**Hand-over after the visit: six-rotor delivery drone frame**

The customer builds delivery drones for clinics and parcel firms. They want a waterproof hexacopter frame, wired and with motors and batteries in place, about 100 a year. They add their own 22-inch propellers and software. The propeller seat is fixed: 18 mm across, with a 4 mm pilot between two M3 threads 12 mm apart.

**Flight.** It carries 2 kg, in boxes up to 200 x 130 x 30 mm, loaded by one person while it stands. Loaded hover is 37 minutes at 22.2 V, 1,620 W and 3,000 rpm. Take-off mass stays under 16 kg with propellers and parcel. In flight each propeller seat must stand 88 N upward, twice peak thrust. Their technicians also strap the craft down and run single rotors to full thrust. One stopped motor or one lost battery must still allow a landing.

**Surroundings.** IP54, -20 to 60 °C. It lands loaded at 1.5 m/s and stands on a 20° slope. It needs satellite positioning and a radio link.

**Transport.** Span without propellers is at most 1,450 mm. For the van it packs down by hand, and the hull, with whatever stays on it, fits a case of 550 x 550 x 500 mm. Drivers set it up again in the dark, and no mistake there may leave a motor turning the wrong way. The pilot must see from the ground where the nose points.

**Service.** Their workshop changes motors and motor electronics without opening the hull.

**Our side.** We are a small plastics moulding and light metalwork shop. We can't lay up fibre laminates, and finishing is by hand, so tools must stay simple.

# The design

**What the rotors have to lift**

I budget 9.9 kg without propellers and parcel. Moulded shells can come out heavy, so I size everything at 13.9 kg all-up: 2 kg of parcel, 0.5 kg of propellers and 1.5 kg of reserve. Each rotor then hovers at 13.9 x 9.81 / 6 = 23 N.

With one motor stopped, its opposite is throttled back and four carry the craft at 34 N each. That takes about 1.0 N m. A 260 rpm/V outrunner gives 0.0367 N m per amp, so its 28 A rating gives about the same. It drives the propeller directly, on its own two sealed bearings.

Rotor centres sit 600 mm from the middle and from their neighbours, which leaves 41 mm between 559 mm propellers. The pods make the span 1,302 mm.

**Plastic for shape, carbon and metal for load**

A laid-up arm and body would be lightest, but we can't make them. A moulded polycarbonate arm that carries its own load is the next idea. With a 1 mm wall and 41 to 54 mm diameter it would bend 11 to 25 mm under 88 N at 368 mm, and it would creep.

So each arm is a bought octagonal carbon tube, 35 mm across flats with a 1 mm wall, inside a thin fairing. At its root 88 N x 362 mm = 32 N m. Taken as a round tube its modulus is about 883 mm³, so the stress is 36 MPa. The flats set the rotor upright when the ends are bonded.

**Arms that come off, and go back only where they belong**

Folding arms fail on the case. A pod reaches 419 mm from its joint, and the joint stands 303 mm above the ground. Folded up, the craft is 722 mm tall. Folded down, the arm hits the ground. Folded sideways along the hull, the pods still reach 373 mm from the middle, and the case gives 275 mm to each side.

The arms therefore pull out. A turned spigot, 54 mm long, slides into a 38 mm socket. The tubes take bending, a key pin stops twist and an O-ring seals. A toggle latch pulls through two springs: 2 x 27 N/mm x 1.4 mm = 76 N. A joint built 0.5 mm long or short still gets 49 to 103 N.

A hand-plugged cable would leave a loose end to forget, so a plug in the spigot's tip meets a floating receptacle. A code pin in each socket passes only an arm of the right colour and rotation. Any other stops more than 9 mm short, before the contacts meet. Two red arms mark the nose.

**Where six bending moments meet**

At the back of a socket the moment is 88 N x 429 mm = 38 N m. If each bracket took this alone, the floor plate and centre board, 38 mm apart, would see a push and pull of about 1 kN at each arm. Instead six bent segments join the sockets in a ring, where the moments of opposite arms cancel.

Brackets and segments are 1.5 mm 5052-H32, which takes a 1.5 mm bend radius. A 3 mm 6061-T6 doubler spreads the four M4 screws of each socket. I estimate up to 177 MPa in the sheet with 88 N on every rotor, against a yield of 193. That is thin and needs a load test.

**A hull that may swell**

The body is rotation-moulded PA6 with a 1.7 mm wall. This gives a hollow shell with six stubs in one piece from a simple tool, and it asks for even walls and wide radii, hence the 58 mm flare at the stubs. PA6 grows with moisture and heat, by about 2.2 mm at the stubs. If it held the sockets it would strain them, so it is fixed at its floor alone. Each stub ends 2.5 mm short of the joint face and slides on a foam ring round the socket.

The lid is formed from 2 mm polycarbonate, which lets satellite signals through. It closes on a hollow seal that needs 930 mm x 0.06 N/mm = 56 N. One hinge and one 76 N latch do that, and a laminate ring keeps the lid round. The hull breathes through a water-repellent mesh in the cargo door.

The arm fairings, 600 a year, are blow-moulded polycarbonate in one piece with their pods. The motor stands inside the pod on a 4 mm aluminium plate. Air enters by three slots and leaves below. An 18 mm spindle brings the propeller seat 3 mm above the pod.

**The hold and the landing**

The cargo pod is rotation-moulded too. Its tail opening is 156 x 92 mm and its posts stand 148 mm apart, so a 130 mm box passes. It must be lifted over a 20 mm sill, and a strap holds it.

A touchdown at 1.5 m/s brings ½ x 13.9 x 1.5² = 15.6 J. Rigid legs that gave 5 mm would pass on 3.1 kN. Two crossed bows of 14 x 2 mm 7075-T6 tube spring instead. On four feet a 1.5 mm wall would do. If only two touch, each takes 7.8 J, and with that wall a bow starts to set at 7 J. With 2 mm, at the same travel, a foot takes 7 x (14⁴ - 10⁴) / (14⁴ - 11⁴) = 8.4 J, for about 54 g and a fifth more force on the posts. It reaches yield at about 540 N after 31 mm, so four store 33 J. The forks still hang 14 mm clear then. Their load goes up four posts to the floor plate, which spares the pod's side walls.

**Current, heat and cables**

Hover takes 1,620 / 22.2 = 73 A. Two 25 Ah packs in parallel, used to 90 %, give 0.9 x 50 / 73 = 0.62 h. At the motors' peak of 6 x 38 = 228 A each pack gives 114 A, under its 150 A plug and fuse. Each pack sheds 36.5² x 0.012 = 16 W in hover. Over a flight the two put 71 kJ into their 4.3 kg, about 16 K. Starting at 60 °C they reach 76 °C, and their limit is 80.

Heavy leads run low and side by side to a distribution board on the floor, away from the compass on its masts under the lid. Two 14 AWG leads and a signal pair run through each spar to a controller under the motor plate, which cools it.

The two pack fuses together pass 300 A, and with a short in one arm its 14 AWG leads could burn first. So the distribution board carries a 40 A blade fuse for each arm. That is above the motor's 38 A peak and no more than the arm's plug bears. The 28 A of a landing on four rotors is 70 % of it.

**Building and servicing it**

Floor plate and backing plates are bonded into the painted body. Every other bracket goes in, then the segments behind it, then the remaining brackets. Sockets enter from outside and are screwed from inside. The finished cargo pod bolts on below. Distribution board, current sensors, centre board and batteries follow through the 286 mm opening, then the lid. Spar and ends are bonded outside the fairing and slid in. The motor, its plate and controller go up from below, held by four screws, and come out the same way. The arms are plugged in last.

**Check against the brief**

- Payload and box: met by size, 2 kg and 200 x 130 x 30 mm. One person can load it as it stands: tail door and strap open by hand.
- Hover of 37 minutes at 1,620 W and 3,000 rpm: not shown. The sum gives just 37 minutes, with nothing to spare, and cold packs give less. Larger or pre-warmed packs have to be worked out. To be tested with the customer's propellers, and at -20 °C.
- Take-off mass: 13.9 kg as sized, under 16. To be weighed.
- 88 N at each seat in flight: to be tested; the hub sheet is the weak spot.
- Strapped down, one rotor at its 44 N peak: not shown to hold, since the 177 MPa counts on all six arms pulling. The stress from one arm alone has to be calculated, then tested. The twofold margin that it needs with technicians nearby is missed, and a note in the handbook won't do. Brackets and ring segments need thicker sheet, so that one arm alone bears 88 N; the gauge has to be worked out, and it adds weight.
- Stopped motor: to be tested, yaw control included. The four that carry run at their full rating, with no margin. Lost battery: the other carries the 73 A of hover, enough for a gentle landing but not for a whole flight. Full thrust would take 228 A, beyond its 150 A fuse.
- IP54: to be tested. With an arm off, the socket's connector window is open to rain. Six rubber stoppers for the 38 mm sockets must therefore come with the craft, one to close each empty socket. They aren't drawn yet.
- 60 °C: to be tested. By calculation the packs end a flight only 4 K under their limit.
- Landing at 1.5 m/s: holds by calculation on all four feet, with 15.6 J of 33 J. On two it is in doubt: each takes 7.8 J of the 8.4 J at which a bow starts to set. That is under a tenth to spare, and it counts on the rotors still bearing the weight while the bows spring. With the rotors stopped, the weight adds 13.9 x 9.81 x 0.031 = 4.2 J. Two feet would then take 9.9 J each, and the bow would set. The bows therefore need a stronger tube, sized for that. A loaded drop onto two diagonal feet must confirm the landing, from 84 mm, so that it brings 15.6 J with the bows' travel included.
- Slope: with the centre of mass an estimated 292 mm up and feet 360 mm apart, it tips at 32°. Met.
- Span 1,302 mm: met. Without arms about 430 x 466 x 429 mm: met.
- Arms by hand, coded places, visible nose, propeller seat: met.
- Motor service from outside: met, but missed after a short in a motor or its controller. The arm's fuse must then be changed too, and it lies in the hull under the centre board. The fuses must move to a place that can be reached with the hull shut.
- Satellite positioning and radio: receiver under the plastic lid, aerial outside the shell. Reception is to be tested.

Full packs can drive more than 1 kA into a short in an arm. Blade fuses are commonly rated to break only 1 kA, so a type with a higher rating must be chosen. A test must show that the arm's fuse breaks this cleanly, and before the packs' protection boards stop every motor. It must also hold the 38 A peak in the warm hull.

The model below doesn't have the thicker hub sheet, the stronger bows, the stoppers, the larger or pre-warmed packs, or the new fuses and their place yet, and that holds up its release.

design.py (build123d, millimetres) builds the pieces and their assembly, and ends with product, the parts list, where each made piece names the folder of its shop programs. Its other words: bodies: what moves as one, the first standing still; joins: how the copies of a body hold; joints: a tree, each at 0 in the pose drawn; after: joints that move first; holds_by: the pair that keeps a setting, or hand, or load; stops: copies that meet at the end of a range; cables: drawn only; order: each copy with the way it comes from, and how far; show: about six seconds of the product at work; comes_out: pulls right out; slack: loose by nature, but captive; bends: pressed aside as the other moves; in_place: wound, tied or threaded where it sits; carries: the load of its use; yearly: how many are made in a year; spec: the ratings, loads, sizes and flows of such a product; turn: leaves its place by turning; drives: what moves each axis; tools: tool points with their payload; balances: it walks, flies, swims or balances. Part 1 of 3:

FILE: design.py
"""Waterproof six-rotor logistics airframe, wired, with its motors sunk in the pods and its propellers off."""

import functools
import math

from build123d import *


# The body's frame has its origin between the arm joints, x toward the nose and z up.

# ---- Layout
WHEELBASE = 1200
HEADING = 210  # the nose lies between the red arms
ARM_ANGLES = [-30, 30, 90, 150, 210, 270]  # the first two arms are red; neighbours turn opposite ways
JOINT_R = 232  # centre to the arm joints
GLUE = 0.1  # bond line; epoxy on the spars, flexible polyurethane wherever laminate or metal meets a shell
PLATE = 2  # laminate sheet
THICK_PLATE = 3  # laminate sheet under screw heads
CORNER = 1.6  # inside corners of routed plates
CLEAR = {2.5: 2.9, 3: 3.4, 4: 4.5}  # clearance holes
PLUS_SIDE = 1  # seen from above with x outward, plus lies toward +y on every inlet, outlet and plug

# ---- Body and lid: a spheroid (radius, height above and below its widest line, fullness above and below)
HULL = (184, 126, 90, 2.2, 2.6)
BODY_WALL = 1.7
LID_WALL, LID_EDGE, LID_CREST = 1.8, 0.3, 5  # 2 mm sheet, drawn a tenth thinner
FLARE = 58  # blend of the stubs into the body
# The shell hangs on its floor alone. Its stubs are cut open and end short of the arms, so that it may swell 1.6 and warm by 0.6
STUB_GAP, STUB_STOCK, STUB_CORNER = 2.5, 4, 6  # they are moulded so far past the joint, with round ends
STUB_SEAL_D, STUB_SEAL_BORE, STUB_SEAL_T = 53.8, 39, 6  # a foam ring grips each socket and is squeezed 30 %; the stub slides on it
FLOOR_Z = -80
SEAM_Z = 66
SEAM_GAP = 0.5
RIM_R, RIM_H, RIM_DRAFT = 156, 1.5, 1  # raised rim under the lid
OPENING_R = 143
GASKET, GASKET_SQUEEZE, GASKET_R = (6, 4, 0.8), 1, 148  # hollow D (width, height, wall): 56 N on the lid, 30 on the door
LID_RING_R, LID_RING_BEVEL, LID_RING_LAND = 137, 41, 0.4  # keeps the lid round on its gasket
HINGE_ANGLE, LID_LATCH_ANGLE = 270, 90
PAD_W, HINGE_PAD_W, PAD_RISE, PAD_DEPTH, PAD_TAPER = 19, 36, 1, 9, 35  # moulded flats under latches and hinge
GROMMET_AT = (48, 48)  # leads and air pass through the floor into the cargo pod
PORT_D, GROMMET_GRIP = 12, 0.5  # a grommet's hole, and how far its rubber is squeezed there

# ---- Arm; its origin is the middle of the joint, x outward
ARM_WALL = 1  # a fairing round the spar
ROOT_D, NECK_D = 54, 41
ARM_PAD_RISE = 1.5  # the flat under its latch
ROOT_GAP, ROOT_L = 0.4, 38
DIHEDRAL, KNEE_R, TAPER_L = 7, 200, 285
POD_X = WHEELBASE / 2 - JOINT_R
POD = (51, 17, 33, 6, 3.4)  # a spheroid, as the body
POD_Z, POD_TOP = 45, 61  # its widest line and its face
POD_BLEND = 30
SLOT_R, SLOT_L, SLOT_W = 28.5, 26, 9
POD_HOLE_D = 23  # 2.5 round the spindle: over 40 K the fairing grows 0.9 more than its spar, and lean and build add 1.0
POD_MOUTH_D, KEYHOLE, KEYHOLE_Z = 88, (69, 36, 8), 26  # the motor and its plate go in from below, and its air leaves there
DRAIN_D, DRAIN_AT = 4, 9  # rain that gets into the fairing leaves at its lowest place

# ---- Spar: spigot, spar and spar end are one shut tube, which keeps the plug dry; their flats set the rotor upright
SPAR_AF, SPAR_WALL, SPAR_RISE = 35, 1, 6  # octagonal; it rises from the middle of the joint
SPAR_FROM, SPAR_TO = 6, 300
TENON_AF, TENON_BORE_D = SPAR_AF - 2 * SPAR_WALL - 2 * GLUE, 30.5
ROOT_TENON_L, ROOT_BORE_L, END_TENON_L = 30, 38, 20
END_D, END_WALL, END_L, END_RECESS_D = 38, 3, 30, 18
CHEEK_IN, CHEEK_OUT, CHEEK_STEP = 8.5, 15.5, (3, 8)  # the step's height above the axis, and where it starts
SEAT_X, SEAT_HOLES = 303.5, [(x, y) for x in (310, 325) for y in (-12, 12)]  # for the motor plate
SEAT_THREAD_L, SEAT_DRILL_L = 8, 9.5
LATCH_BLOCK = (20, 8)  # leads the latch's pull into the spigot, and clocks the fairing
NECK_RING_AT, NECK_RING_T, NECK_RING_SQUEEZE = 272, 8, 0.5  # foam; it steadies the fairing whatever its wall

# ---- Arm joint
SOCKET_D, SOCKET_L, SOCKET_DEPTH = 38, 61, 54.5
SOCKET_HEAD_D, SOCKET_BAND_D, SOCKET_WAIST_D = 43, 44.5, 40.2
SOCKET_HEAD_L, SOCKET_RIB_L, KEY_BAND_L = 7, 1.5, 5.5
STUB_SEAL_AT = SOCKET_HEAD_L + SOCKET_RIB_L  # between two ribs
LUG_W, LUG_CORNER = 14, 3  # it stands up through a notch in the stub and carries the catch, so the latch pulls on metal alone
LUG_THREAD_L, LUG_DRILL_L = 5.5, 7
SOCKET_HOLES = [(x, y) for x in (-9, 9) for y in (-13, 13)]  # four M4 hold it to the hub, and set its key upright
SPIGOT_PLAY = 0.14  # hard anodising takes up 0.05 of it
SPIGOT_L, SPIGOT_BORE_D, SPIGOT_CORE_D, SPIGOT_CORE_L = 54, 34.6, 33, 9
SPIGOT_FLANGE_D, SPIGOT_FLANGE_T, BOSS_D, BOSS_BORE_D = ROOT_D - 2 * ARM_WALL - 2 * GLUE, 2.5, 42, 20
LEAD_IN = 0.5
ARM_PULL = 70  # the spigot is clear of its socket
SEAL_BORE, SEAL_CORD, GROOVE_D, GROOVE_W, GROOVE_AT = 35.5, 1.5, 35.6, 2, 5  # O-ring 35.5 x 1.5, squeezed a fifth
KEY_D, KEY_L, KEY_R, KEY_AT, KEY_PLAY, KEY_PRESS = 4, 6, 16.2, 44, 0.12, 0.03  # it enters first, and bears on the spigot's whole wall
KEYWAY_L = SPIGOT_L - KEY_AT + KEY_D / 2 + 0.5
# A pin in the socket passes the one hole of the spigot's disc. Each colour and sense of rotation has its own quarter,
# and any other arm stops 9 mm short, before its plug or its latch can reach.
CODE_AT, CODE_D, CODE_L, CODE_HOLE_D = (3.5, 12), 3, 20, 3.6
CODES = [(1, 1), (-1, 1), (1, -1), (-1, -1), (1, -1), (-1, -1)]
DISC_D, DISC_SEAT_D, DISC_NOTCH_R, DISC_Z = 35.5, 35.7, 15.6, SPIGOT_L - 3.5  # its face lies back in the spigot's tip
DISC_TAB, DISC_TAB_ANGLES = (18.4, 5.8), (210, 330)  # two tabs keep it upright; either face may look out, for either sense of rotation
# Blind-mate connector: no cable crosses the joint. Each outline (width, height, length, corner, cut) has its two lower corners cut off,
# so each half seats only upright, and they mate only plus to plus.
PLUG_BODY, PLUG_NOSE = (16, 9, 9, 2, 3), (13, 6, 7, 1, 2)
PLUG_FLANGE, PLUG_PITCH = (31, 13, 1.5), 25  # two M3 hold the plug on its disc
RECEPTACLE_FLANGE, MATING_GAP = (24, 13, 1.5, 3, 5), 0.5
POWER_PINS, SIGNAL_PINS = (3.5, 7.2), (1, 2.6)  # size, pitch
FLOAT, FLOAT_DEPTH = 0.6, 1.7  # the receptacle floats so far each way, its flange caught behind the socket; it comes out with that

# ---- Latch, catch and hinge: backs on z = 0, the joint line at x = 0, the catch on +x
FITTING_W, FITTING_T = 15, 0.8
SCREW_PITCH = 8.5
LATCH_PIVOT, BAIL_PIVOT = (-4, 5), (-8, 3.6)  # the bail draws 5.5 mm, and lies 1.4 past dead centre when shut
LATCH_HOLES = (-15.25, 0, 0)  # middle and angle of each pair of holes
CATCH_HOLES, LID_CATCH_HOLES = (SOCKET_HEAD_L / 2, 0, 90), (16, 0, 90)
FIXED_LEAF_HOLES, MOVING_LEAF_HOLES = ([(side * LID_CATCH_HOLES[0], y, 90) for y in (-8.25, 8.25)] for side in (-1, 1))
FITTING_HOLE_D = 2.7
CATCH_L, CATCH_T, CATCH_MARGIN, HOOK_X, HOOK_W = 18, 1.5, 3, 9.2, 10
BAIL_D, BAIL_W, BAIL_HEAD = 1.8, 15, 1
BAIL_EYE_L, BAIL_PIN_D = 3, 2.4  # each leg slides in an eye that turns in the lever
# A spring on each leg, 27 N a mm and solid at 6.3: the latch pulls with 76 N, and with 49 to 103 N if it is built 0.5 short or long
SPRING_D, SPRING_WIRE, SPRING_FREE_L, SPRING_L = 4.4, 0.9, 9.6, 8.2
LEVER_W, LEVER_TOP, LEVER_TAIL = 9.4, 8.8, -28
SAFETY_T, SAFETY_LAP = 0.3, 0.5
GUARD_X, GUARD_H = -31, 12.3  # keeps the safety catch from being bent too far
LATCH_SWING, BAIL_SWING = 130, 155
HINGE_L, HINGE_W, HINGE_T = 40, 32, 1.2  # wide and thick enough for a hand on the open lid
HINGE_KNUCKLE, HINGE_PIN, HINGE_PIN_Z = 5, 2.5, 2.7
LID_SWING, DOOR_SWING = 166.4, 180  # until they lie back, the lid on an arm's latch
BACKING = (16, 7.5, 3)

# ---- Rotor drive
MOTOR_D, MOTOR_H, STATOR_D, STACK_H, MOTOR_FOOT_H = 67, 30, 60, 15, 4
MOTOR_BOLT_R = 12.5  # four M3 in its foot, and four in its bell
MOTOR_PILOT_D, MOTOR_PILOT_H = 8, 1.5
BEARING = (6, 15, 5)  # 696
MOTOR_Z = 24
MOTOR_PLATE_D, MOTOR_PLATE_T, MOTOR_PLATE_HOLE_D = 43, 4, 11
TONGUE, TONGUE_SLOT = (64, 33), (27, 12)  # the leads come down through its slot
SPINDLE_FLANGE_D, SPINDLE_FLANGE_T, SPINDLE_RECESS_D, SPINDLE_RECESS_H = 32, 2.5, 8.05, 2
# The seat of a standard 22 in propeller, 3 mm above the pod's face: a 4 mm pilot between two M3 at 12 mm
SPINDLE_D, SPINDLE_L = 18, POD_TOP + 3 - MOTOR_Z - MOTOR_H
PROP_PILOT_D, PROP_PILOT_H, PROP_PITCH, PROP_THREAD_L, PROP_DRILL_L = 3.96, 3, 12, 6, 7.2
ESC, ESC_X, ESC_LEAD_Z = (50, 24, 10), -3, 7  # in the open under the motor plate, where its plugs can be reached
ESC_EARS, ESC_PITCH = (8, 42, 2.5), 34

# ---- Hub: six brackets between the floor plate and the centre board carry the sockets. Six segments join them in a ring,
# in which the arms' moments meet. Each socket's screws clamp two segments, a bracket's web and a doubler
BRACKET_T, BRACKET_BEND, BRACKET_W = 1.5, 1.5, 44
BRACKET_TOP, BRACKET_HEEL = 19, -38  # of its web
CHEEK_BELLY = [(120, -72), (140, -64), (158, -51)]  # radius and height of its corners
CHEEK_RELIEF, BROW_SLOPE = (10, 3), 70  # radius and depth; a cheek is narrowest here, and takes no sharper notch
BRACKET_WINDOWS = ((156, -27, 14), (-29, 24, 10))  # a hole in each cheek, and a slot across the web
SEGMENT_GAP, SEGMENT_KINK = 1, 20.5  # two ends meet behind a socket, and kink so far to its sides
SEGMENT_LIP, SEGMENT_HOLES = (118, 7.5), (26, 30, 4)  # length and reach of its lips; size, pitch and number of its holes
DOUBLER, DOUBLER_WINDOW = (37, 2 * BRACKET_TOP, 3), (25, 13)
DECK_TAB, DECK_SCREW = (100, 123.5, 34), (118.5, 29)  # from, to and its edge; turned outward
FLOOR_TAB, FLOOR_STUD = (88, 104, 8), (96, 13)  # turned inward
TAB_CORNER, CLINCH_HOLE_D, STUD_L = 3, 4.2, 8
FLOOR_PLATE_IN, FLOOR_PLATE_R, FLOOR_PLATE_T, FLOOR_SPOKE_W = 88, 105, 2, 10
BOARD_Z, BOARD_R = -38, 132
DECK_Z = BOARD_Z + PLATE

# ---- Inside the body
PRESS_NUT_HOLE, PRESS_NUT_H = 4.2, 1.5
POST_AT = (59, 78)  # four M4; a parcel 145 wide passes between the posts
PDB_D, PDB_T, PDB_HOLE_R, STANDOFF_L = 120, 1.6, 52, 10
PDB_HOLE_ANGLES = [60, 120, 240, 300]
PDB_Z = FLOOR_Z + BODY_WALL + STANDOFF_L
OUTLET, INLET, CONNECTOR_R = (34, 16, 8.4), (42, 26, 13), 44  # XT60 and QS8, mated
OUTLET_PINS, INLET_PINS = (2, 7.2, 2.7), (5, 12.6, 4.5)  # from the back, apart, hole
SIGNAL_R = 34
FUSE, FUSE_R, FUSE_PINS = (20, 7, 20), 20, (14, 2.2)  # one for each arm, inside the signal sockets; its pins: apart, hole
INLET_ANGLES = [0, 180]
PDB_SOCKETS = {"supply A": (33, 0), "supply B": (-33, 0), "motors": (-21, 0), "lamp": (10, 22)}
BATTERY, BATTERY_Y, BATTERY_PAD_T = (180, 82, 76), 64, 4  # thirty 21700 cells, upright in four staggered rows
STRAP_W, STRAP_T, STRAP_X, STRAP_SLOT_W = 20, 1, 45, 4
# Fused current sensors with their QS8 sockets: each is plugged to the distribution board in the open, and the centre board is then laid on it
SENSOR_X, SENSOR, SENSOR_EARS, SENSOR_PITCH = 114, (16, 28, 28), (10, 44, 5), 36
BATTERY_PLUG_L, BATTERY_PLUG_NOSE, SENSOR_WINDOW_PLAY = 30, 11, 1
BATTERY_LEAD_Y, BATTERY_LEAD_RISE = 90, 20  # a plug pulls straight up, square to its leads' long run; they stay low, and side by side
PILOT, DAMPER = (46, 40, 18), (12, 12, 5)  # flight controller
CABLE_SLOT_X, CABLE_SLOT = 33, (9, 34)
RADIO, RADIO_X = (36, 28, 12), 70
MAST_X, MAST_PITCH, MAST_D, MAST_L = -62, 20, 6, 130  # two masts fix the compass's heading, right under the lid
MAST_FOOT_D, MAST_FOOT_T, GPS_D, GPS_H, GPS_FLOOR = 34, 2, 44, 14, 3
BATTERY_D, POWER_D, PAIR_D, SIGNAL_D = 6.3, 3.5, 2.5, 1.8  # silicone leads: 8 AWG, 14 AWG, supply pairs, signals
LOOM_Z = -47  # leads cross under the centre board
GROMMET_POWER, GROMMET_SIGNAL = (2.4, -1.2), (0, 2.9)  # where the leads pass the grommet that shuts a spar
SLACK = (12, 30, 8)  # height, pitch and number of the leads' waves in a spar: its plug draws 35 mm out, to be changed

# ---- Cargo pod
CARGO_R, CARGO_H, CARGO_EDGE, CARGO_WALL = 153, 140, 10, 1.8
CARGO_TOP = FLOOR_Z - THICK_PLATE
CARGO_BOTTOM = CARGO_TOP - CARGO_H
CARGO_BACK = -105  # flat tail for the door
ROOF_OPENING_R = 90  # the pod is fitted out through it
PAYLOAD_BOARD_R, REBATE_W, REBATE_H = 109, 7, 1.3
POD_GASKET_R, POD_GASKET_W, POD_GASKET_T = 108, 5, 2  # lies in the board's rebate, round every hole of floor and roof
# Body and pod breathe through seven holes in the door: 10 L/min at 1 mbar, so the barometer in their 23 L lags by 0.14 s
VENT_AT, VENT_D, VENT_T, VENT_HOLE_D, VENT_PITCH = (0, 12), 44, 0.3, 9, 12
LEAD_DROP, TIE, TIE_Z = 6, (2.5, 1), CARGO_TOP - 22  # leads run under the roof and are tied down two posts
WASHER = (12, 4.3, 1)  # ISO 7093 M4, under each post
POST_D, POST_L, POST_HOLE_D = 8, CARGO_H - CARGO_WALL - WASHER[2], 8.2
POST_THREAD_L, POST_DRILL_L, POST_EDGE = 13, 16, 0.3
MAT, MAT_X = (200, 140, 2), 10  # a parcel lies on it under a strap
EYE_Y, EYE, EYE_BAR = 80, (32, 16, MAT[2]), (4, 3)
DOOR, DOOR_GAP, DOOR_LAP, DOOR_CORNER = (170, 106), 1, 7, 20  # the opening is 156 x 92
DOOR_T, DOOR_FRAME, FRAME_CORNER = 2, (214, 118, 5), 10
LOCK_X, LOCK_D, LOCK_FLATS, LOCK_L, CAM, LOCK_SWING = -63, 16, 13.5, 8, (24, 12, 2), 90  # quarter-turn latch
CAM_RAMP = (1.6, 4)  # draws the door onto its gasket
BUTTON_AT, BUTTON_HOLE_D, BUTTON_L = (-96.5, 0), 12.2, 23  # arming button on the door frame
LAMP_Z, COLLAR_D, COLLAR_X, COLLAR_EDGE = CARGO_TOP - 38, 56, 166, 4
BARREL_D, BARREL_L, BARREL_BORE_D, BARREL_FLOOR, LAMP_SCREW_Y, LAMP_WIRE_D = 48, 18, 45, 4, 16, 6
DOME_D, DOME_SKIRT, DOME_WALL, DOME_LIP = 56, 3, 1.2, 3
LED_TAIL = 10
AERIAL_AT, AERIAL_D, AERIAL_L, AERIAL_DROP, AERIAL_TOE = (98, 91), 22, 118, 15, 10
AERIAL_THREAD, AERIAL_STUD = 10, 9

# ---- Undercarriage: two sprung bows cross under the pod, and their feet stand on 360 x 440
# A foot springs 31 mm at 540 N before its bow sets: the four store 33 J, a loaded touchdown at 2.2 m/s, and the forks stay 14 clear
LEG_D, TUBE_WALL = 14, 2
BOW_KNEE, BOW_R = 175, 200  # from the middle to each bend, and its radius, at which the hard tube can be rolled
FOOT_AT, FOOT_Z = (180, 220), CARGO_BOTTOM - 67
FOOT_D, FOOT_NECK, FOOT_BORE_D = 26, (18, 18), 13.4
FORK, FORK_WALL = (18, 18, 35), 2  # length, width and depth of the channel
BOW_DROPS, BOLT_HOLE_D = (12, 27), 4.2  # each bow's axis below the pod; the bolts cross where bending does not strain it

UP = (Align.CENTER, Align.CENTER, Align.MIN)
DOWN = (Align.CENTER, Align.CENTER, Align.MAX)
FLIP = Rot(180, 0, 0)
SIDES = (-1, 1)


def sin(degrees):
    return math.sin(math.radians(degrees))


def cos(degrees):
    return math.cos(math.radians(degrees))


def tan(degrees):
    return math.tan(math.radians(degrees))


def hull_at(z):
    """Radius of the dome at a height, and its slope there in degrees."""
    a, b, _, n, _ = HULL
    r = a * (1 - (z / b) ** n) ** (1 / n)
    return r, math.degrees(math.atan2((r / a) ** (n - 1) / a, (z / b) ** (n - 1) / b))


def hole_pair(seat, pair):
    """Places of the two screws of a fitting."""
    return [seat * Pos(*pair[:2]) * Rot(0, 0, pair[2]) * Pos(side * SCREW_PITCH / 2, 0) for side in (-1, 1)]


# ---- Places that follow from the sizes
FRAME = Pos(0, 0, FOOT_D / 2 - FOOT_Z) * Rot(0, 0, HEADING)
SPOKES = [Rot(0, 0, angle) for angle in ARM_ANGLES]
JOINTS = [spoke * Pos(JOINT_R, 0, 0) for spoke in SPOKES]
INWARD = Rot(0, -90, 0) * Rot(0, 0, -90)  # socket and spigot: z into the body, y up
TAPER = Pos(ROOT_L + KNEE_R * sin(DIHEDRAL), 0, KNEE_R * (1 - cos(DIHEDRAL))) * Rot(0, -DIHEDRAL, 0)
ACROSS = Rot(0, 90, 0) * Rot(0, 0, 90)  # across an arm: z outward, y up
SPAR = Rot(0, -SPAR_RISE, 0) * ACROSS
SPAR_END = SPAR * Pos(0, 0, SPAR_TO)
TENON = INWARD.inverse() * SPAR  # the spar's axis, in the spigot
SEAT = SPAR_END.inverse() * Pos(0, 0, MOTOR_Z)  # the plane of the motor's foot, in the spar end
LUG_TOP = ROOT_D / 2 + ARM_PAD_RISE
ARM_SEAT = Pos(0, 0, LUG_TOP) * Rot(0, 0, 180)
LUG_HOLES = hole_pair(INWARD.inverse() * ARM_SEAT, CATCH_HOLES)  # in the socket
BLOCK = SPAR * Pos(0, SPAR_AF / 2 + GLUE, SPAR_FROM + LATCH_BLOCK[0] / 2) * ACROSS.inverse()
BLOCK_TOP = BLOCK.inverse() * ARM_SEAT * Pos(0, 0, -ARM_WALL - GLUE)
DRAIN = Pos(DRAIN_AT, 0, -ROOT_D / 2) * FLIP
SOCKET_BACK = JOINT_R - SOCKET_L
WEB_X = SOCKET_BACK - BRACKET_T  # a bracket's face
SEAM_R, SEAM_SLOPE = hull_at(SEAM_Z + SEAM_GAP / 2)
HINGE_SEAT, LID_LATCH_SEAT = (
    Rot(0, 0, angle) * Pos(SEAM_R + PAD_RISE / sin(SEAM_SLOPE), 0, SEAM_Z + SEAM_GAP / 2) * Rot(0, SEAM_SLOPE, 0) * Rot(0, 0, 180)
    for angle in (HINGE_ANGLE, LID_LATCH_ANGLE))
TAIL = Pos(CARGO_BACK, 0, CARGO_TOP - CARGO_H / 2) * Rot(0, -90, 0) * Rot(0, 0, -90)  # z outward, y up
DOOR_HINGE_SEAT = Pos((DOOR[0] + DOOR_GAP) / 2, 0, DOOR_FRAME[2]) * Rot(0, 0, 180)
LAMP = Pos(COLLAR_X, 0, LAMP_Z) * Rot(0, 90, 0)
POSTS = [(x * POST_AT[0], y * POST_AT[1]) for x in SIDES for y in SIDES]
POST_R, BOW_ANGLE = math.hypot(*POST_AT), math.degrees(math.atan2(POST_AT[1], POST_AT[0]))
PDB_HOLES = [(PDB_HOLE_R * cos(angle), PDB_HOLE_R * sin(angle)) for angle in PDB_HOLE_ANGLES]
DECK_SCREWS, FLOOR_STUDS = ([spoke * Pos(x, side * y) for spoke in SPOKES for side in SIDES] for x, y in (DECK_SCREW, FLOOR_STUD))
FLOOR_PLATE_Z = FLOOR_Z + BODY_WALL
FLOOR_PLATE_TOP = FLOOR_PLATE_Z + FLOOR_PLATE_T
LID_RING_Z = SEAM_Z + RIM_H + GASKET[1] - GASKET_SQUEEZE

# Each pair of screws that goes into a backing plate: its seat and its holes
BODY_FITTINGS = [(LID_LATCH_SEAT, LATCH_HOLES)] + [(HINGE_SEAT, pair) for pair in FIXED_LEAF_HOLES]
LID_FITTINGS = [(LID_LATCH_SEAT, LID_CATCH_HOLES)] + [(HINGE_SEAT, pair) for pair in MOVING_LEAF_HOLES]
DOOR_FITTINGS = [(DOOR_HINGE_SEAT, pair) for pair in MOVING_LEAF_HOLES]
FRAME_FITTINGS = [(DOOR_HINGE_SEAT, pair) for pair in FIXED_LEAF_HOLES]


def fitting_holes(fittings):
    return [hole for seat, pair in fittings for hole in hole_pair(seat, pair)]


def in_plan(places):
    return [(place.position.X, place.position.Y) for place in places]


# ======== Skin: each shell is a body less the same body one wall smaller

def spheroid(sizes, wall, steps=12):
    """A smooth solid of revolution about z, one wall inside its sizes."""
    radius, above, below, full_above, full_below = sizes
    points = []
    for k in range(2 * steps + 1):
        angle = 90 - 90 * k / steps
        height, n = (above, full_above) if angle >= 0 else (below, full_below)
        reach = (abs(cos(angle)) ** n + abs(sin(angle)) ** n) ** (-1 / n)
        u, v = reach * abs(cos(angle)), reach * abs(sin(angle))
        normal = Vector(u ** (n - 1) / radius, v ** (n - 1) / height).normalized()
        points.append((radius * u - wall * normal.X if abs(angle) < 90 else 0, math.copysign(height * v - wall * normal.Y, angle)))
    with BuildPart() as solid:
        with BuildSketch(Plane.XZ):
            with BuildLine():
                Spline(points, tangents=[(1, 0), (-1, 0)])
                Line(points[-1], points[0])
            make_face()
        revolve()
    return solid.part


def pad(start, end, wall, width=PAD_W, crest=0):
    """A flat for a fitting, from start to end along x with its face on z = 0; a crest rounds it."""
    inset = wall * tan(45 - PAD_TAPER / 2)
    with BuildPart() as solid:
        for depth in (0, PAD_DEPTH):
            grow = 2 * (depth * tan(PAD_TAPER) - inset)
            with BuildSketch(Plane.XY.offset(-wall - depth)):
                with Locations(((start + end) / 2, 0)):
                    Rectangle(end - start + grow, width + grow)
                if crest:
                    fillet(vertices(), crest + grow / 2)
        loft(ruled=True)
        if crest:
            fillet(solid.faces().sort_by(Axis.Z)[-1].edges(), crest - wall)
    return solid.part


def lid_pads(wall):
    return [HINGE_SEAT * pad(-24, 23, wall, width=HINGE_PAD_W, crest=LID_CREST), LID_LATCH_SEAT * pad(-48, 23, wall, crest=LID_CREST)]


@functools.cache
def body_form(wall):
    """As it is moulded, with its stubs shut."""
    stubs = [joint * Pos(STUB_STOCK - wall, 0, 0) * Rot(0, 90, 0) for joint in JOINTS]
    ball, flats = spheroid(HULL, wall), lid_pads(wall)
    with BuildPart() as form:
        with Locations(*stubs):
            Cylinder(ROOT_D / 2 - wall, 90, align=DOWN)
        fillet(form.edges().filter_by(GeomType.CIRCLE).filter_by(lambda edge: edge.arc_center.length > HULL[0]), STUB_CORNER - wall)
        add(ball)
        roots = form.edges().filter_by(GeomType.BSPLINE).filter_by(lambda edge: edge.is_closed)
        fillet(roots, FLARE + wall)
        add(flats)
        split(bisect_by=Plane.XY.offset(FLOOR_Z + wall))
        split(bisect_by=Plane.XY.offset(SEAM_Z - wall), keep=Keep.BOTTOM)
        with Locations((0, 0, SEAM_Z - wall)):
            rim = RIM_R - wall * math.tan(math.atan2(RIM_H, RIM_DRAFT) / 2)
            Cone(rim, rim - RIM_DRAFT, RIM_H, align=UP)
    return form.part


def stub_notch():
    """Seen from above, round the lug of a joint that lies at the origin."""
    with BuildSketch() as notch:
        RectangleRounded(2 * (SOCKET_HEAD_L + STUB_GAP), LUG_W + 2 * STUB_GAP, STUB_GAP + 2)
    return notch.sketch


def make_body():
    outside, room, notch = body_form(0), body_form(BODY_WALL), stub_notch()
    with BuildPart() as body:
        add(outside)
        add(room, mode=Mode.SUBTRACT)
        with Locations((0, 0, SEAM_Z)):
            Cylinder(OPENING_R, 4 * BODY_WALL, mode=Mode.SUBTRACT)
        with Locations(*[joint * INWARD * Pos(0, 0, STUB_GAP) for joint in JOINTS]):
            Cylinder(ROOT_D, STUB_GAP + 2 * STUB_STOCK, align=DOWN, mode=Mode.SUBTRACT)
        extrude([(joint * notch).face() for joint in JOINTS], amount=ROOT_D, mode=Mode.SUBTRACT)
        with Locations(*fitting_holes(BODY_FITTINGS)):
            Cylinder(CLEAR[2.5] / 2, 3 * BODY_WALL, mode=Mode.SUBTRACT)
        with BuildSketch(Plane.XY.offset(FLOOR_Z)):
            with Locations(*POSTS):
                Circle(CLEAR[4] / 2)
            with Locations(GROMMET_AT):
                Circle(PORT_D / 2)
        extrude(amount=2 * BODY_WALL, both=True, mode=Mode.SUBTRACT)
    return body.part


def lid_form(wall, skirt=0):
    ball, flats = spheroid(HULL, wall), lid_pads(wall)
    with BuildPart() as form:
        add(ball)
        add(flats)
        split(bisect_by=Plane.XY.offset(SEAM_Z + SEAM_GAP - skirt))
    return form.part


def make_lid():
    outside, room = lid_form(0), lid_form(LID_WALL, skirt=2)
    with BuildPart() as lid:
        add(outside)
        chamfer(lid.faces().sort_by(Axis.Z)[0].edges(), LID_EDGE)
        add(room, mode=Mode.SUBTRACT)
        with Locations(*fitting_holes(LID_FITTINGS)):
            Cylinder(CLEAR[2.5] / 2, 4 * LID_WALL, mode=Mode.SUBTRACT)
    return lid.part


@functools.cache
def arm_form(wall, start):
    """Root, knee, taper and pod, from x = start outward."""
    pod, flat = Pos(POD_X, 0, POD_Z) * spheroid(POD, wall), ARM_SEAT * pad(-31, 40, wall)
    with BuildPart() as form:
        add(pod)
        with Locations(TAPER * Rot(0, 90, 0)):
            Cone(ROOT_D / 2 - wall, NECK_D / 2 - wall, TAPER_L, align=UP)
        neck = form.edges().filter_by(GeomType.BSPLINE).filter_by(lambda edge: -1.2 * POD[0] < edge.center().X - POD_X < -POD[0] / 3)
        fillet(neck, POD_BLEND + wall)
        split(bisect_by=Plane.XY.offset(POD_TOP - wall), keep=Keep.BOTTOM)
        with BuildSketch(Plane((ROOT_L, 0, 0), x_dir=(0, 0, -1), z_dir=(1, 0, 0))) as root:
            Circle(ROOT_D / 2 - wall)
        revolve(axis=Axis((ROOT_L, 0, KNEE_R), (0, -1, 0)), revolution_arc=DIHEDRAL)
        extrude(root.sketch, amount=-2 * ROOT_L)
        add(flat)
        split(bisect_by=Plane.YZ.offset(start))
    return form.part


def pod_slots():
    """Three cooling slots round the rotor's axis; one lies toward the arm."""
    with BuildSketch() as slots:
        with PolarLocations(SLOT_R, 3, 60):
            RectangleRounded(SLOT_W, SLOT_L, SLOT_W / 3)
    return slots.sketch


def pod_mouth():
    """Round the rotor's axis, with a keyhole toward the arm for the motor plate's tongue."""
    reach, width, corner = KEYHOLE
    with BuildSketch() as mouth:
        Circle(POD_MOUTH_D / 2)
        RectangleRounded(reach, width, corner, align=(Align.MAX, Align.CENTER))
    return mouth.sketch


def make_arm():
    outside, room, slots, mouth = arm_form(0, ROOT_GAP), arm_form(ARM_WALL, -1), pod_slots(), pod_mouth()
    with BuildPart() as arm:
        add(outside)
        add(room, mode=Mode.SUBTRACT)
        with BuildSketch(Plane((POD_X, 0, POD_TOP))):
            add(slots)
            Circle(POD_HOLE_D / 2)
        extrude(amount=2 * ARM_WALL, both=True, mode=Mode.SUBTRACT)
        with BuildSketch(Plane((POD_X, 0, KEYHOLE_Z))):
            add(mouth)
        extrude(amount=-KEYHOLE_Z, mode=Mode.SUBTRACT)
        with Locations(*hole_pair(ARM_SEAT, LATCH_HOLES)):
            Cylinder(CLEAR[2.5] / 2, 4 * ARM_WALL, mode=Mode.SUBTRACT)
        with Locations(DRAIN):
            Cylinder(DRAIN_D / 2, 4 * ARM_WALL, mode=Mode.SUBTRACT)
    return arm.part


@functools.cache
def cargo_form(wall):
    with BuildPart() as form:
        with Locations((0, 0, CARGO_BOTTOM + wall)):
            Cylinder(CARGO_R - wall, CARGO_H - 2 * wall, rotation=(0, 0, 180), align=UP)
        split(bisect_by=Plane.YZ.offset(CARGO_BACK + wall))
        fillet(form.edges(), CARGO_EDGE - wall)
        with Locations(LAMP * Pos(0, 0, -wall)):
            Cylinder(COLLAR_D / 2 - wall, 40, align=DOWN)
        fillet(form.edges(Select.LAST).filter_by(GeomType.BSPLINE), COLLAR_EDGE + wall)
        fillet(form.edges().sort_by(Axis.X)[-1], COLLAR_EDGE - wall)
    return form.part


def door_outline(grow):
    with BuildSketch() as outline:
        RectangleRounded(DOOR[0] + 2 * grow, DOOR[1] + 2 * grow, DOOR_CORNER + grow)
    return outline.sketch


def make_cargo_pod():
    outside, room, opening = cargo_form(0), cargo_form(CARGO_WALL), door_outline(-DOOR_LAP)
    with BuildPart() as pod:
        add(outside)
        add(room, mode=Mode.SUBTRACT)
        with BuildSketch(Plane.XY.offset(CARGO_TOP)):
            with Locations(*POSTS):
                Circle(POST_HOLE_D / 2)
            Circle(ROOF_OPENING_R)
        with BuildSketch(Plane.XY.offset(CARGO_BOTTOM)):
            with Locations(*POSTS):
                Circle(CLEAR[4] / 2)
            with Locations(AERIAL_AT):
                Circle(AERIAL_THREAD / 2 + GLUE)
        with BuildSketch(Plane(TAIL)):
            add(opening)
            with Locations(*in_plan(fitting_holes(FRAME_FITTINGS))):
                Circle(CLEAR[2.5] / 2)
            with Locations(BUTTON_AT):
                Circle(BUTTON_HOLE_D / 2)
        with BuildSketch(Plane(LAMP)):
            Circle(LAMP_WIRE_D / 2)
            with Locations((0, -LAMP_SCREW_Y), (0, LAMP_SCREW_Y)):
                Circle(CLEAR[3] / 2)
        extrude(amount=2 * CARGO_WALL, both=True, mode=Mode.SUBTRACT)
    return pod.part


# ======== Turned pieces: each is its half section (diameter, z), revolved

def turned(section):
    with BuildPart() as solid:
        with BuildSketch(Plane.XZ):
            with BuildLine():
                Polyline([(d / 2, z) for d, z in section], close=True)
            make_face()
        revolve()
    return solid.part


def sleeve(outside, bore, length):
    return turned([(bore, 0), (outside, 0), (outside, length), (bore, length)])


def socket_outside():
    """From the head to the back: the seal's groove between its ribs, and a band round the key."""
    ramp, band = SOCKET_BAND_D - SOCKET_WAIST_D, (KEY_AT - KEY_BAND_L / 2, KEY_AT + KEY_BAND_L / 2)
    rib = STUB_SEAL_AT + STUB_SEAL_T
    return [(SOCKET_HEAD_D, SOCKET_HEAD_L), (SOCKET_HEAD_D, STUB_SEAL_AT), (SOCKET_WAIST_D, STUB_SEAL_AT), (SOCKET_WAIST_D, rib),
            (SOCKET_BAND_D, rib), (SOCKET_BAND_D, rib + SOCKET_RIB_L - LEAD_IN), (SOCKET_WAIST_D, rib + SOCKET_RIB_L),
            (SOCKET_WAIST_D, band[0] - ramp), (SOCKET_BAND_D, band[0]), (SOCKET_BAND_D, band[1]), (SOCKET_WAIST_D, band[1] + LEAD_IN),
            (SOCKET_WAIST_D, SOCKET_L - LEAD_IN), (SOCKET_WAIST_D - 2 * LEAD_IN, SOCKET_L)]


def socket_head():
    with BuildSketch() as head:
        Circle(SOCKET_HEAD_D / 2)
        Rectangle(LUG_W, LUG_TOP, align=(Align.CENTER, Align.MIN))
        fillet(head.vertices().filter_by(lambda v: SOCKET_D / 2 < v.Y < SOCKET_HEAD_D / 2), LUG_CORNER + GLUE)
    return head.sketch


def keyed(sizes, play=0):
    """An outline of the arm's connector, or the room round it."""
    width, height, _, corner, cut = sizes
    with BuildSketch() as outline:
        Rectangle(width + 2 * play, height + 2 * play)
        chamfer(outline.vertices().group_by(Axis.Y)[0], cut + 2 * play * (1 - cos(45)))
        fillet(outline.vertices(), corner + play)
    return outline.sketch


def hub_window():
    """The receptacle floats in it, and its leads and their plugs pass."""
    width, height, _, corner, _ = PLUG_BODY
    with BuildSketch() as window:
        RectangleRounded(width + 2 * FLOAT, height + 2 * FLOAT, corner + FLOAT)
    return window.sketch


def make_socket():
    blank = turned([(SOCKET_D + 2 * LEAD_IN, 0), (SOCKET_HEAD_D, 0), *socket_outside(),
                    (0, SOCKET_L), (0, SOCKET_DEPTH), (SOCKET_D, SOCKET_DEPTH), (SOCKET_D, 3 * LEAD_IN)])
    head, (window, recess) = socket_head(), (Pos(0, 0, SOCKET_L) * keyed(sizes, FLOAT) for sizes in (PLUG_BODY, RECEPTACLE_FLANGE))
    with BuildPart() as socket:
        add(blank)
        with BuildSketch():
            add(head)
            Circle(SOCKET_WAIST_D / 2, mode=Mode.SUBTRACT)
        extrude(amount=SOCKET_HEAD_L)
        extrude(window, amount=SOCKET_DEPTH - SOCKET_L, mode=Mode.SUBTRACT)
        extrude(recess, amount=-FLOAT_DEPTH, mode=Mode.SUBTRACT)
        with Locations((0, 0, SOCKET_L)):
            with Locations(*SOCKET_HOLES):
                Hole(2, SOCKET_L - SOCKET_DEPTH)  # M4
            with GridLocations(2 * CODE_AT[0], 2 * CODE_AT[1], 2, 2):
                Hole((CODE_D - KEY_PRESS) / 2, SOCKET_L - SOCKET_DEPTH)
        with Locations(Location((0, 0, KEY_AT), (-90, 0, 0))):
            Cylinder((KEY_D - KEY_PRESS) / 2, SOCKET_BAND_D, align=UP, mode=Mode.SUBTRACT)
        with Locations(*LUG_HOLES):
            Hole(1.25, LUG_THREAD_L)  # M2.5
            Hole(1.025, LUG_DRILL_L)
    return socket.part


def octagon(flats):
    with BuildSketch() as outline:
        RegularPolygon(flats / 2, 8, major_radius=False, rotation=22.5)
    return outline.sketch


def tenon(length):
    """What is bonded into the spar, from z = 0 up, with a lead-in."""
    section = octagon(TENON_AF)
    with BuildPart() as solid:
        extrude(section, amount=length)
        chamfer(solid.edges().group_by(Axis.Z)[-1], LEAD_IN)
    return solid.part


def make_spigot():
    pin, boss = SOCKET_D - SPIGOT_PLAY, -2 * SPAR_FROM
    blank = turned([
        (BOSS_BORE_D, boss), (BOSS_D, boss), (BOSS_D, -SPIGOT_FLANGE_T), (SPIGOT_FLANGE_D - 2 * LEAD_IN, -SPIGOT_FLANGE_T),
        (SPIGOT_FLANGE_D, LEAD_IN - SPIGOT_FLANGE_T), (SPIGOT_FLANGE_D, 0), (pin, 0),
        (pin, GROOVE_AT), (GROOVE_D, GROOVE_AT), (GROOVE_D, GROOVE_AT + GROOVE_W), (pin, GROOVE_AT + GROOVE_W),
        (pin, SPIGOT_L - 2 * LEAD_IN), (pin - 2 * LEAD_IN, SPIGOT_L), (DISC_SEAT_D, SPIGOT_L), (DISC_SEAT_D, DISC_Z - PLATE),
        (SPIGOT_BORE_D, DISC_Z - PLATE), (SPIGOT_BORE_D, SPIGOT_CORE_L + 2), (SPIGOT_CORE_D, SPIGOT_CORE_L),
        (SPIGOT_CORE_D, 0), (BOSS_BORE_D, 0)])
    shoulder = TENON * Pos(0, 0, SPAR_FROM)
    root = shoulder * tenon(ROOT_TENON_L)
    with BuildPart() as spigot:
        add(blank)
        split(bisect_by=Plane(shoulder), keep=Keep.BOTTOM)
        add(root)
        with Locations(shoulder * Pos(0, 0, ROOT_TENON_L)):
            Hole(TENON_BORE_D / 2, ROOT_BORE_L)
        with Locations((0, 0, SPIGOT_L)):
            Box(KEY_D + KEY_PLAY, SOCKET_D, KEYWAY_L, align=(Align.CENTER, Align.MIN, Align.MAX), mode=Mode.SUBTRACT)
        with Locations(*[Location((0, 0, DISC_Z - PLATE), (0, 0, angle)) for angle in DISC_TAB_ANGLES]):
            Box(SOCKET_D, DISC_TAB[1] + 2 * GLUE, SPIGOT_L, align=(Align.MIN, Align.CENTER, Align.MIN), mode=Mode.SUBTRACT)
    return spigot.part


def make_spar_end():
    """Shuts the spar; the motor plate is screwed under its two cheeks."""
    blank = turned([(PORT_D, END_L), (END_D, END_L), (END_D, 0), (END_RECESS_D, 0), (END_RECESS_D, END_WALL - PLATE), (PORT_D, END_WALL - PLATE)])
    root = FLIP * tenon(END_TENON_L)
    with BuildPart() as end:
        add(root)
        Cylinder(TENON_BORE_D / 2, END_TENON_L, align=DOWN, mode=Mode.SUBTRACT)
        add(blank)
        with BuildSketch(Plane.XY.offset(END_WALL)):
            Rectangle(2 * END_D, 2 * END_D)
            with GridLocations(CHEEK_IN + CHEEK_OUT, 0, 2, 1):
                Rectangle(CHEEK_OUT - CHEEK_IN, 2 * END_D, mode=Mode.SUBTRACT)
        extrude(amount=END_L, mode=Mode.SUBTRACT)
        with Locations((0, *CHEEK_STEP)):
            Box(END_D, END_D, END_L, align=(Align.CENTER, Align.MIN, Align.MIN), mode=Mode.SUBTRACT)
        with Locations(SEAT * Pos(SEAT_X, 0, 0)):
            Box(2 * END_L, END_D, END_D, align=(Align.MIN, Align.CENTER, Align.MAX), mode=Mode.SUBTRACT)
        with Locations(*[SEAT * Pos(*at) for at in SEAT_HOLES]):
            Cylinder(1.5, SEAT_THREAD_L, align=UP, mode=Mode.SUBTRACT)  # M3
            Cylinder(1.25, SEAT_DRILL_L, align=UP, mode=Mode.SUBTRACT)
    return end.part


def make_latch_block():
    """Lies on the spar; its top is level, under the arm's flat."""
    with BuildPart() as wedge:
        Box(*LATCH_BLOCK, ROOT_D / 2, align=UP)
        split(bisect_by=Plane(BLOCK_TOP), keep=Keep.BOTTOM)
        with Locations(*hole_pair(BLOCK_TOP, LATCH_HOLES)):
            Cylinder(1.25, ROOT_D, mode=Mode.SUBTRACT)  # M2.5
    return wedge.part


def make_spindle():
    tip = SPINDLE_L + PROP_PILOT_H
    blank = turned([
        (SPINDLE_RECESS_D, 0), (SPINDLE_FLANGE_D, 0), (SPINDLE_FLANGE_D, SPINDLE_FLANGE_T), (SPINDLE_D, SPINDLE_FLANGE_T),
        (SPINDLE_D, SPINDLE_L), (PROP_PILOT_D, SPINDLE_L), (PROP_PILOT_D, tip - LEAD_IN), (PROP_PILOT_D - 2 * LEAD_IN, tip), (0, tip),
        (0, SPINDLE_RECESS_H), (SPINDLE_RECESS_D, SPINDLE_RECESS_H)])
    with BuildPart() as spindle:
        add(blank)
        with PolarLocations(MOTOR_BOLT_R, 4, 45):
            Hole(CLEAR[3] / 2)
        with Locations((0, 0, SPINDLE_L)), PolarLocations(PROP_PITCH / 2, 2):
            Hole(1.5, PROP_THREAD_L)  # M3
            Hole(1.25, PROP_DRILL_L)
    return spindle.part


def rod_with_threads(d, length, screw_d, pitch):
    with BuildPart() as rod:
        Cylinder(d / 2, length, align=UP)
        chamfer(rod.edges().filter_by(GeomType.CIRCLE), POST_EDGE)
        with Locations((0, 0, 0), (0, 0, length)):
            Cylinder(screw_d / 2, 2 * POST_THREAD_L, mode=Mode.SUBTRACT)
            Cylinder((screw_d - pitch) / 2, 2 * POST_DRILL_L, mode=Mode.SUBTRACT)
    return rod.part


def make_post():
    return rod_with_threads(POST_D, POST_L, 4, 0.7)


def make_mast():
    return rod_with_threads(MAST_D, MAST_L, 3, 0.5)


def make_lamp_barrel():
    blank = turned([(LAMP_WIRE_D, 0), (BARREL_D, 0), (BARREL_D, BARREL_L), (BARREL_BORE_D, BARREL_L),
                    (BARREL_BORE_D, BARREL_FLOOR), (LAMP_WIRE_D, BARREL_FLOOR)])
    with BuildPart() as barrel:
        add(blank)
        with Locations((0, -LAMP_SCREW_Y, BARREL_FLOOR), (0, LAMP_SCREW_Y, BARREL_FLOOR)):
            Hole(1.5, BARREL_FLOOR)  # M3
    return barrel.part


def make_lamp_dome():
    lip = BARREL_BORE_D / 2 - 2 * GLUE
    with BuildPart() as dome:
        for wall, mode in ((0, Mode.ADD), (DOME_WALL, Mode.SUBTRACT)):
            r = DOME_D / 2 - wall
            with BuildSketch(Plane.XZ):
                with BuildLine():
                    Polyline((0, DOME_SKIRT + r), (0, -DOME_LIP), (lip - wall, -DOME_LIP), (lip - wall, wall), (r, wall), (r, DOME_SKIRT))
                    CenterArc((0, DOME_SKIRT), r, 0, 90)
                make_face()
            revolve(mode=mode)
    return dome.part


# ======== Plates, flat on z = 0

def connector_disc(code):
    """Its code hole lies above (1) or below (-1) the plug."""
    window, (reach, width) = keyed(PLUG_BODY, GLUE), DISC_TAB
    with BuildPart() as disc:
        with BuildSketch():
            Circle(DISC_D / 2)
            with Locations(*[Rot(0, 0, angle) for angle in DISC_TAB_ANGLES]):
                Rectangle(reach, width, align=(Align.MIN, Align.CENTER))
                with Locations(((DISC_D - 1) / 2, 0)), GridLocations(0, width + 2 * CORNER, 1, 2):
                    Circle(CORNER, mode=Mode.SUBTRACT)  # reliefs
            with Locations((0, DISC_NOTCH_R + DISC_D / 4)):
                RectangleRounded(KEY_D + 1, DISC_D / 2, CORNER, mode=Mode.SUBTRACT)  # the key passes
            add(window, mode=Mode.SUBTRACT)
            with GridLocations(PLUG_PITCH, 0, 2, 1):
                Circle(PRESS_NUT_HOLE / 2, mode=Mode.SUBTRACT)
            with Locations((CODE_AT[0], code * CODE_AT[1])):
                Circle(CODE_HOLE_D / 2, mode=Mode.SUBTRACT)
        extrude(amount=PLATE)
    return disc.part


def make_nose_connector_disc():
    return connector_disc(CODES[0][1])


def make_connector_disc():
    return connector_disc(CODES[-1][1])


def make_doubler():
    """Lies inside a bracket's web, and leads the pull of the socket's screws out to its cheeks and the ring."""
    with BuildPart() as plate:
        with BuildSketch():
            RectangleRounded(*DOUBLER[:2], TAB_CORNER)
            RectangleRounded(*DOUBLER_WINDOW, 5, mode=Mode.SUBTRACT)
            with Locations(*SOCKET_HOLES):
                Circle(CLEAR[4] / 2, mode=Mode.SUBTRACT)
        extrude(amount=DOUBLER[2])
    return plate.part


def make_stub_seal():
    with BuildPart() as seal:
        with BuildSketch():
            Circle(STUB_SEAL_D / 2)
            Circle(STUB_SEAL_BORE / 2, mode=Mode.SUBTRACT)
        extrude(amount=STUB_SEAL_T)
    return seal.part


def make_backing_plate():
    with BuildPart() as plate:
        with BuildSketch():
            RectangleRounded(*BACKING[:2], 2)
            with GridLocations(SCREW_PITCH, 0, 2, 1):
                Circle(1.25, mode=Mode.SUBTRACT)  # M2.5
        extrude(amount=BACKING[2])
    return plate.part


def make_motor_plate():
    with BuildPart() as plate:
        with BuildSketch() as outline:
            Circle(MOTOR_PLATE_D / 2)
            Rectangle(*TONGUE, align=(Align.MAX, Align.CENTER))
            fillet(outline.vertices().filter_by(lambda v: v.X < 0), 4)
            with Locations((-TONGUE[0], 0)):
                SlotOverall(2 * TONGUE_SLOT[0], TONGUE_SLOT[1], mode=Mode.SUBTRACT)
            Circle(MOTOR_PLATE_HOLE_D / 2, mode=Mode.SUBTRACT)
            with Locations(*[(x - POD_X, y) for x, y in SEAT_HOLES]):
                Circle(CLEAR[3] / 2, mode=Mode.SUBTRACT)
            with PolarLocations(ESC_PITCH / 2, 2, 90):
                Circle(1.5, mode=Mode.SUBTRACT)  # M3
        extrude(amount=MOTOR_PLATE_T)
        with Locations(FLIP), PolarLocations(MOTOR_BOLT_R, 4, 45):
            CounterSinkHole(CLEAR[3] / 2, SUNK_D / 2, counter_sink_angle=90)
    return plate.part


def make_neck_ring():
    """Round the spar, whose axis lies a little above the taper's."""
    middle = (TAPER.inverse() * SPAR * Pos(0, 0, NECK_RING_AT + NECK_RING_T / 2)).position
    bore, hole = ROOT_D + (NECK_D - ROOT_D) * middle.X / TAPER_L - 2 * ARM_WALL, octagon(SPAR_AF)
    with BuildPart() as ring:
        with BuildSketch():
            with Locations((0, -round(middle.Z, 1))):
                Circle(round(bore / 2 + NECK_RING_SQUEEZE, 1))
            add(hole, mode=Mode.SUBTRACT)
        extrude(amount=NECK_RING_T)
    return ring.part


def make_centre_board():
    strap_y = (BATTERY[1] + STRAP_SLOT_W) / 2
    with BuildPart() as board:
        with BuildSketch():
            Circle(BOARD_R)
            with Locations(*DECK_SCREWS):
                Circle(CLEAR[3] / 2, mode=Mode.SUBTRACT)
            with Locations((0, -BATTERY_Y), (0, BATTERY_Y)):
                with GridLocations(2 * STRAP_X, 2 * strap_y - 2 * STRAP_T, 2, 2):
                    SlotCenterToCenter(STRAP_W + 2, STRAP_SLOT_W, mode=Mode.SUBTRACT)
                with GridLocations(22, 0, 7, 1):
                    SlotOverall(56, 11, rotation=90, mode=Mode.SUBTRACT)
            with GridLocations(2 * CABLE_SLOT_X, 0, 2, 1):
                RectangleRounded(*CABLE_SLOT, 3, mode=Mode.SUBTRACT)
            with GridLocations(2 * SENSOR_X, 0, 2, 1):
                RectangleRounded(INLET[2] + 2 * SENSOR_WINDOW_PLAY, INLET[1] + 2 * SENSOR_WINDOW_PLAY, 3, mode=Mode.SUBTRACT)
            with GridLocations(2 * SENSOR_X, SENSOR_PITCH, 2, 2):
                Circle(CLEAR[3] / 2, mode=Mode.SUBTRACT)
            with Locations((MAST_X, 0)), GridLocations(MAST_PITCH, 0, 2, 1):
                Circle(CLEAR[3] / 2, mode=Mode.SUBTRACT)
        extrude(amount=PLATE)
    return board.part


def make_mast_foot():
    """One above and one below the centre board."""
    with BuildPart() as foot:
        with BuildSketch():
            Circle(MAST_FOOT_D / 2)
            with GridLocations(MAST_PITCH, 0, 2, 1):
                Circle(CLEAR[3] / 2, mode=Mode.SUBTRACT)
        extrude(amount=MAST_FOOT_T)
    return foot.part

def make_floor_plate():
    """A ring under the brackets and over the posts; four spokes carry the distribution board."""
    reach = FLOOR_PLATE_IN + 1 - PDB_HOLE_R
    with BuildPart() as plate:
        with BuildSketch() as outline:
            Circle(FLOOR_PLATE_R)
            Circle(FLOOR_PLATE_IN, mode=Mode.SUBTRACT)
            with Locations(*[Rot(0, 0, angle) * Pos(PDB_HOLE_R + reach / 2, 0) for angle in PDB_HOLE_ANGLES]):
                SlotCenterToCenter(reach, FLOOR_SPOKE_W)
            fillet(outline.vertices().filter_by(lambda v: abs(math.hypot(v.X, v.Y) - FLOOR_PLATE_IN) < 0.01 and abs(v.Y) > 1), 4)
            with Locations(*POSTS):
                Circle(CLEAR[4] / 2, mode=Mode.SUBTRACT)
            with Locations(*FLOOR_STUDS):
                Circle(1.5, mode=Mode.SUBTRACT)
            with Locations(*PDB_HOLES):
                Circle(CLINCH_HOLE_D / 2, mode=Mode.SUBTRACT)
        extrude(amount=FLOOR_PLATE_T)
    return plate.part


def make_payload_board():
    with BuildPart() as board:
        with BuildSketch():
            Circle(PAYLOAD_BOARD_R)
            Circle(ROOF_OPENING_R, mode=Mode.SUBTRACT)
            with Locations(*POSTS):
                Circle(CLEAR[4] / 2, mode=Mode.SUBTRACT)
        extrude(amount=THICK_PLATE)
        with BuildSketch(Plane.XY.offset(THICK_PLATE)):
            Circle(PAYLOAD_BOARD_R)
            Circle(PAYLOAD_BOARD_R - REBATE_W, mode=Mode.SUBTRACT)
        extrude(amount=-REBATE_H, mode=Mode.SUBTRACT)
    return board.part


def make_lid_ring():
    """Its bevelled rim lies against the dome, and two tabs fill the hollows behind the flats."""
    bevel, inside = PLATE - LID_RING_LAND, LID_WALL + GLUE
    r, slope = hull_at(LID_RING_Z + PLATE)
    top = round(r - inside / sin(slope), 1)
    bottom = top + bevel * tan(LID_RING_BEVEL)
    front = SEAM_R + (PAD_RISE - inside) / sin(SEAM_SLOPE) - (LID_RING_Z + LID_RING_LAND - SEAM_Z - SEAM_GAP / 2) / tan(SEAM_SLOPE)
    flank = PAD_DEPTH * sin(SEAM_SLOPE) * tan(PAD_TAPER)
    blank = turned([(2 * LID_RING_R, 0), (2 * bottom, 0), (2 * bottom, LID_RING_LAND), (2 * top, PLATE), (2 * LID_RING_R, PLATE)])
    with BuildPart() as ring:
        add(blank)
        for angle, width in ((HINGE_ANGLE, HINGE_PAD_W), (LID_LATCH_ANGLE, PAD_W)):
            y, root = width / 2 - inside, front - PAD_DEPTH
            with BuildSketch(Plane.XY.rotated((0, 0, angle)).offset(LID_RING_LAND)) as tab:
                Polygon((root, -y - flank), (front, -y), (front, y), (root, y + flank), align=None)
            extrude(amount=-LID_RING_LAND)
            extrude(tab.sketch, amount=bevel, taper=LID_RING_BEVEL)
    return ring.part


def make_pod_gasket():
    with BuildPart() as gasket:
        with BuildSketch():
            Circle(POD_GASKET_R)
            Circle(POD_GASKET_R - POD_GASKET_W, mode=Mode.SUBTRACT)
        extrude(amount=POD_GASKET_T)
    return gasket.part


def double_d(grow):
    """The section of the door latch's barrel."""
    with BuildSketch() as barrel:
        Circle(LOCK_D / 2 + grow)
        Rectangle(2 * LOCK_D, LOCK_FLATS + 2 * grow, mode=Mode.INTERSECT)
    return barrel.sketch


def make_door():
    outline, lock = door_outline(0), Pos(LOCK_X, 0) * double_d(0.15)
    with BuildPart() as door:
        with BuildSketch():
            add(outline)
            add(lock, mode=Mode.SUBTRACT)
            with Locations(VENT_AT):
                Circle(VENT_HOLE_D / 2, mode=Mode.SUBTRACT)
                with PolarLocations(VENT_PITCH, 6):
                    Circle(VENT_HOLE_D / 2, mode=Mode.SUBTRACT)
            with Locations(*in_plan(fitting_holes(DOOR_FITTINGS))):
                Circle(CLEAR[2.5] / 2, mode=Mode.SUBTRACT)
        extrude(amount=DOOR_T)
    return door.part


def make_door_frame():
    window = door_outline(DOOR_GAP)
    with BuildPart() as frame:
        with BuildSketch():
            RectangleRounded(*DOOR_FRAME[:2], FRAME_CORNER)
            add(window, mode=Mode.SUBTRACT)
            with Locations(*in_plan(fitting_holes(FRAME_FITTINGS))):
                Circle(CLEAR[2.5] / 2, mode=Mode.SUBTRACT)
            with Locations(BUTTON_AT):
                Circle(BUTTON_HOLE_D / 2, mode=Mode.SUBTRACT)
        extrude(amount=DOOR_FRAME[2])
    return frame.part


def make_cargo_mat():
    with BuildPart() as mat:
        with BuildSketch():
            RectangleRounded(*MAT[:2], 10)
        extrude(amount=MAT[2])
    return mat.part


def make_battery_pad():
    with BuildPart() as mat:
        with BuildSketch():
            RectangleRounded(BATTERY[0] - 10, BATTERY[1] - 6, 5)
        extrude(amount=BATTERY_PAD_T)
    return mat.part


def make_distribution_board():
    with BuildPart() as board:
        with BuildSketch():
            Circle(PDB_D / 2)
            with Locations(*PDB_HOLES):
                Circle(1.6, mode=Mode.SUBTRACT)
            with Locations(*[Rot(0, 0, angle) * Pos(FUSE_R, 0) for angle in ARM_ANGLES]), GridLocations(FUSE_PINS[0], 0, 2, 1):
                Circle(FUSE_PINS[1] / 2, mode=Mode.SUBTRACT)
            for angles, (back, pitch, d) in ((ARM_ANGLES, OUTLET_PINS), (INLET_ANGLES, INLET_PINS)):
                with Locations(*[Rot(0, 0, angle) * Pos(CONNECTOR_R + back, 0) for angle in angles]), GridLocations(0, pitch, 1, 2):
                    Circle(d / 2, mode=Mode.SUBTRACT)
        extrude(amount=PDB_T)
    return board.part


# ======== Socket bracket: a bent channel, drawn in the body's frame along x

BEND_OUT = BRACKET_BEND + BRACKET_T
CHEEK_X = WEB_X - BEND_OUT  # where the cheeks leave their bends
WEB_W = BRACKET_W - 2 * BEND_OUT


def bracket_web():
    """Across the arm and up."""
    window = hub_window()
    height, *slot = BRACKET_WINDOWS[1]
    with BuildSketch() as web:
        with Locations((0, BRACKET_HEEL)):
            Rectangle(WEB_W, BRACKET_TOP - BRACKET_HEEL, align=(Align.CENTER, Align.MIN))
        add(window, mode=Mode.SUBTRACT)
        with Locations(*SOCKET_HOLES):
            Circle(CLEAR[4] / 2, mode=Mode.SUBTRACT)
        with Locations((0, height)):
            SlotOverall(*slot, mode=Mode.SUBTRACT)
    return web.sketch


def bracket_cheek():
    """Radius and height; it ends where the bends of its two tabs begin, and a wide relief sweeps from the upper one into its brow."""
    upper, lower, (radius, depth) = BOARD_Z - BEND_OUT, FLOOR_PLATE_TOP + BEND_OUT, CHEEK_RELIEF
    x, z = DECK_TAB[1] + math.sqrt(depth * (2 * radius - depth)), upper - depth + radius  # the relief's centre
    foot = (x + radius * sin(BROW_SLOPE), z - radius * cos(BROW_SLOPE))
    brow = (foot[0] + (BRACKET_TOP - foot[1]) / tan(BROW_SLOPE), BRACKET_TOP)
    *centre, d = BRACKET_WINDOWS[0]
    with BuildSketch() as cheek:
        with BuildLine():
            Polyline((DECK_TAB[1], upper), (DECK_TAB[0], upper), (FLOOR_TAB[0], lower), (FLOOR_TAB[1], lower), *CHEEK_BELLY,
                     (CHEEK_X, BRACKET_HEEL), (CHEEK_X, BRACKET_TOP), brow, foot)
            RadiusArc(foot, (DECK_TAB[1], upper), radius)
        make_face()
        with Locations(tuple(centre)):
            Circle(d / 2, mode=Mode.SUBTRACT)
    return cheek.sketch
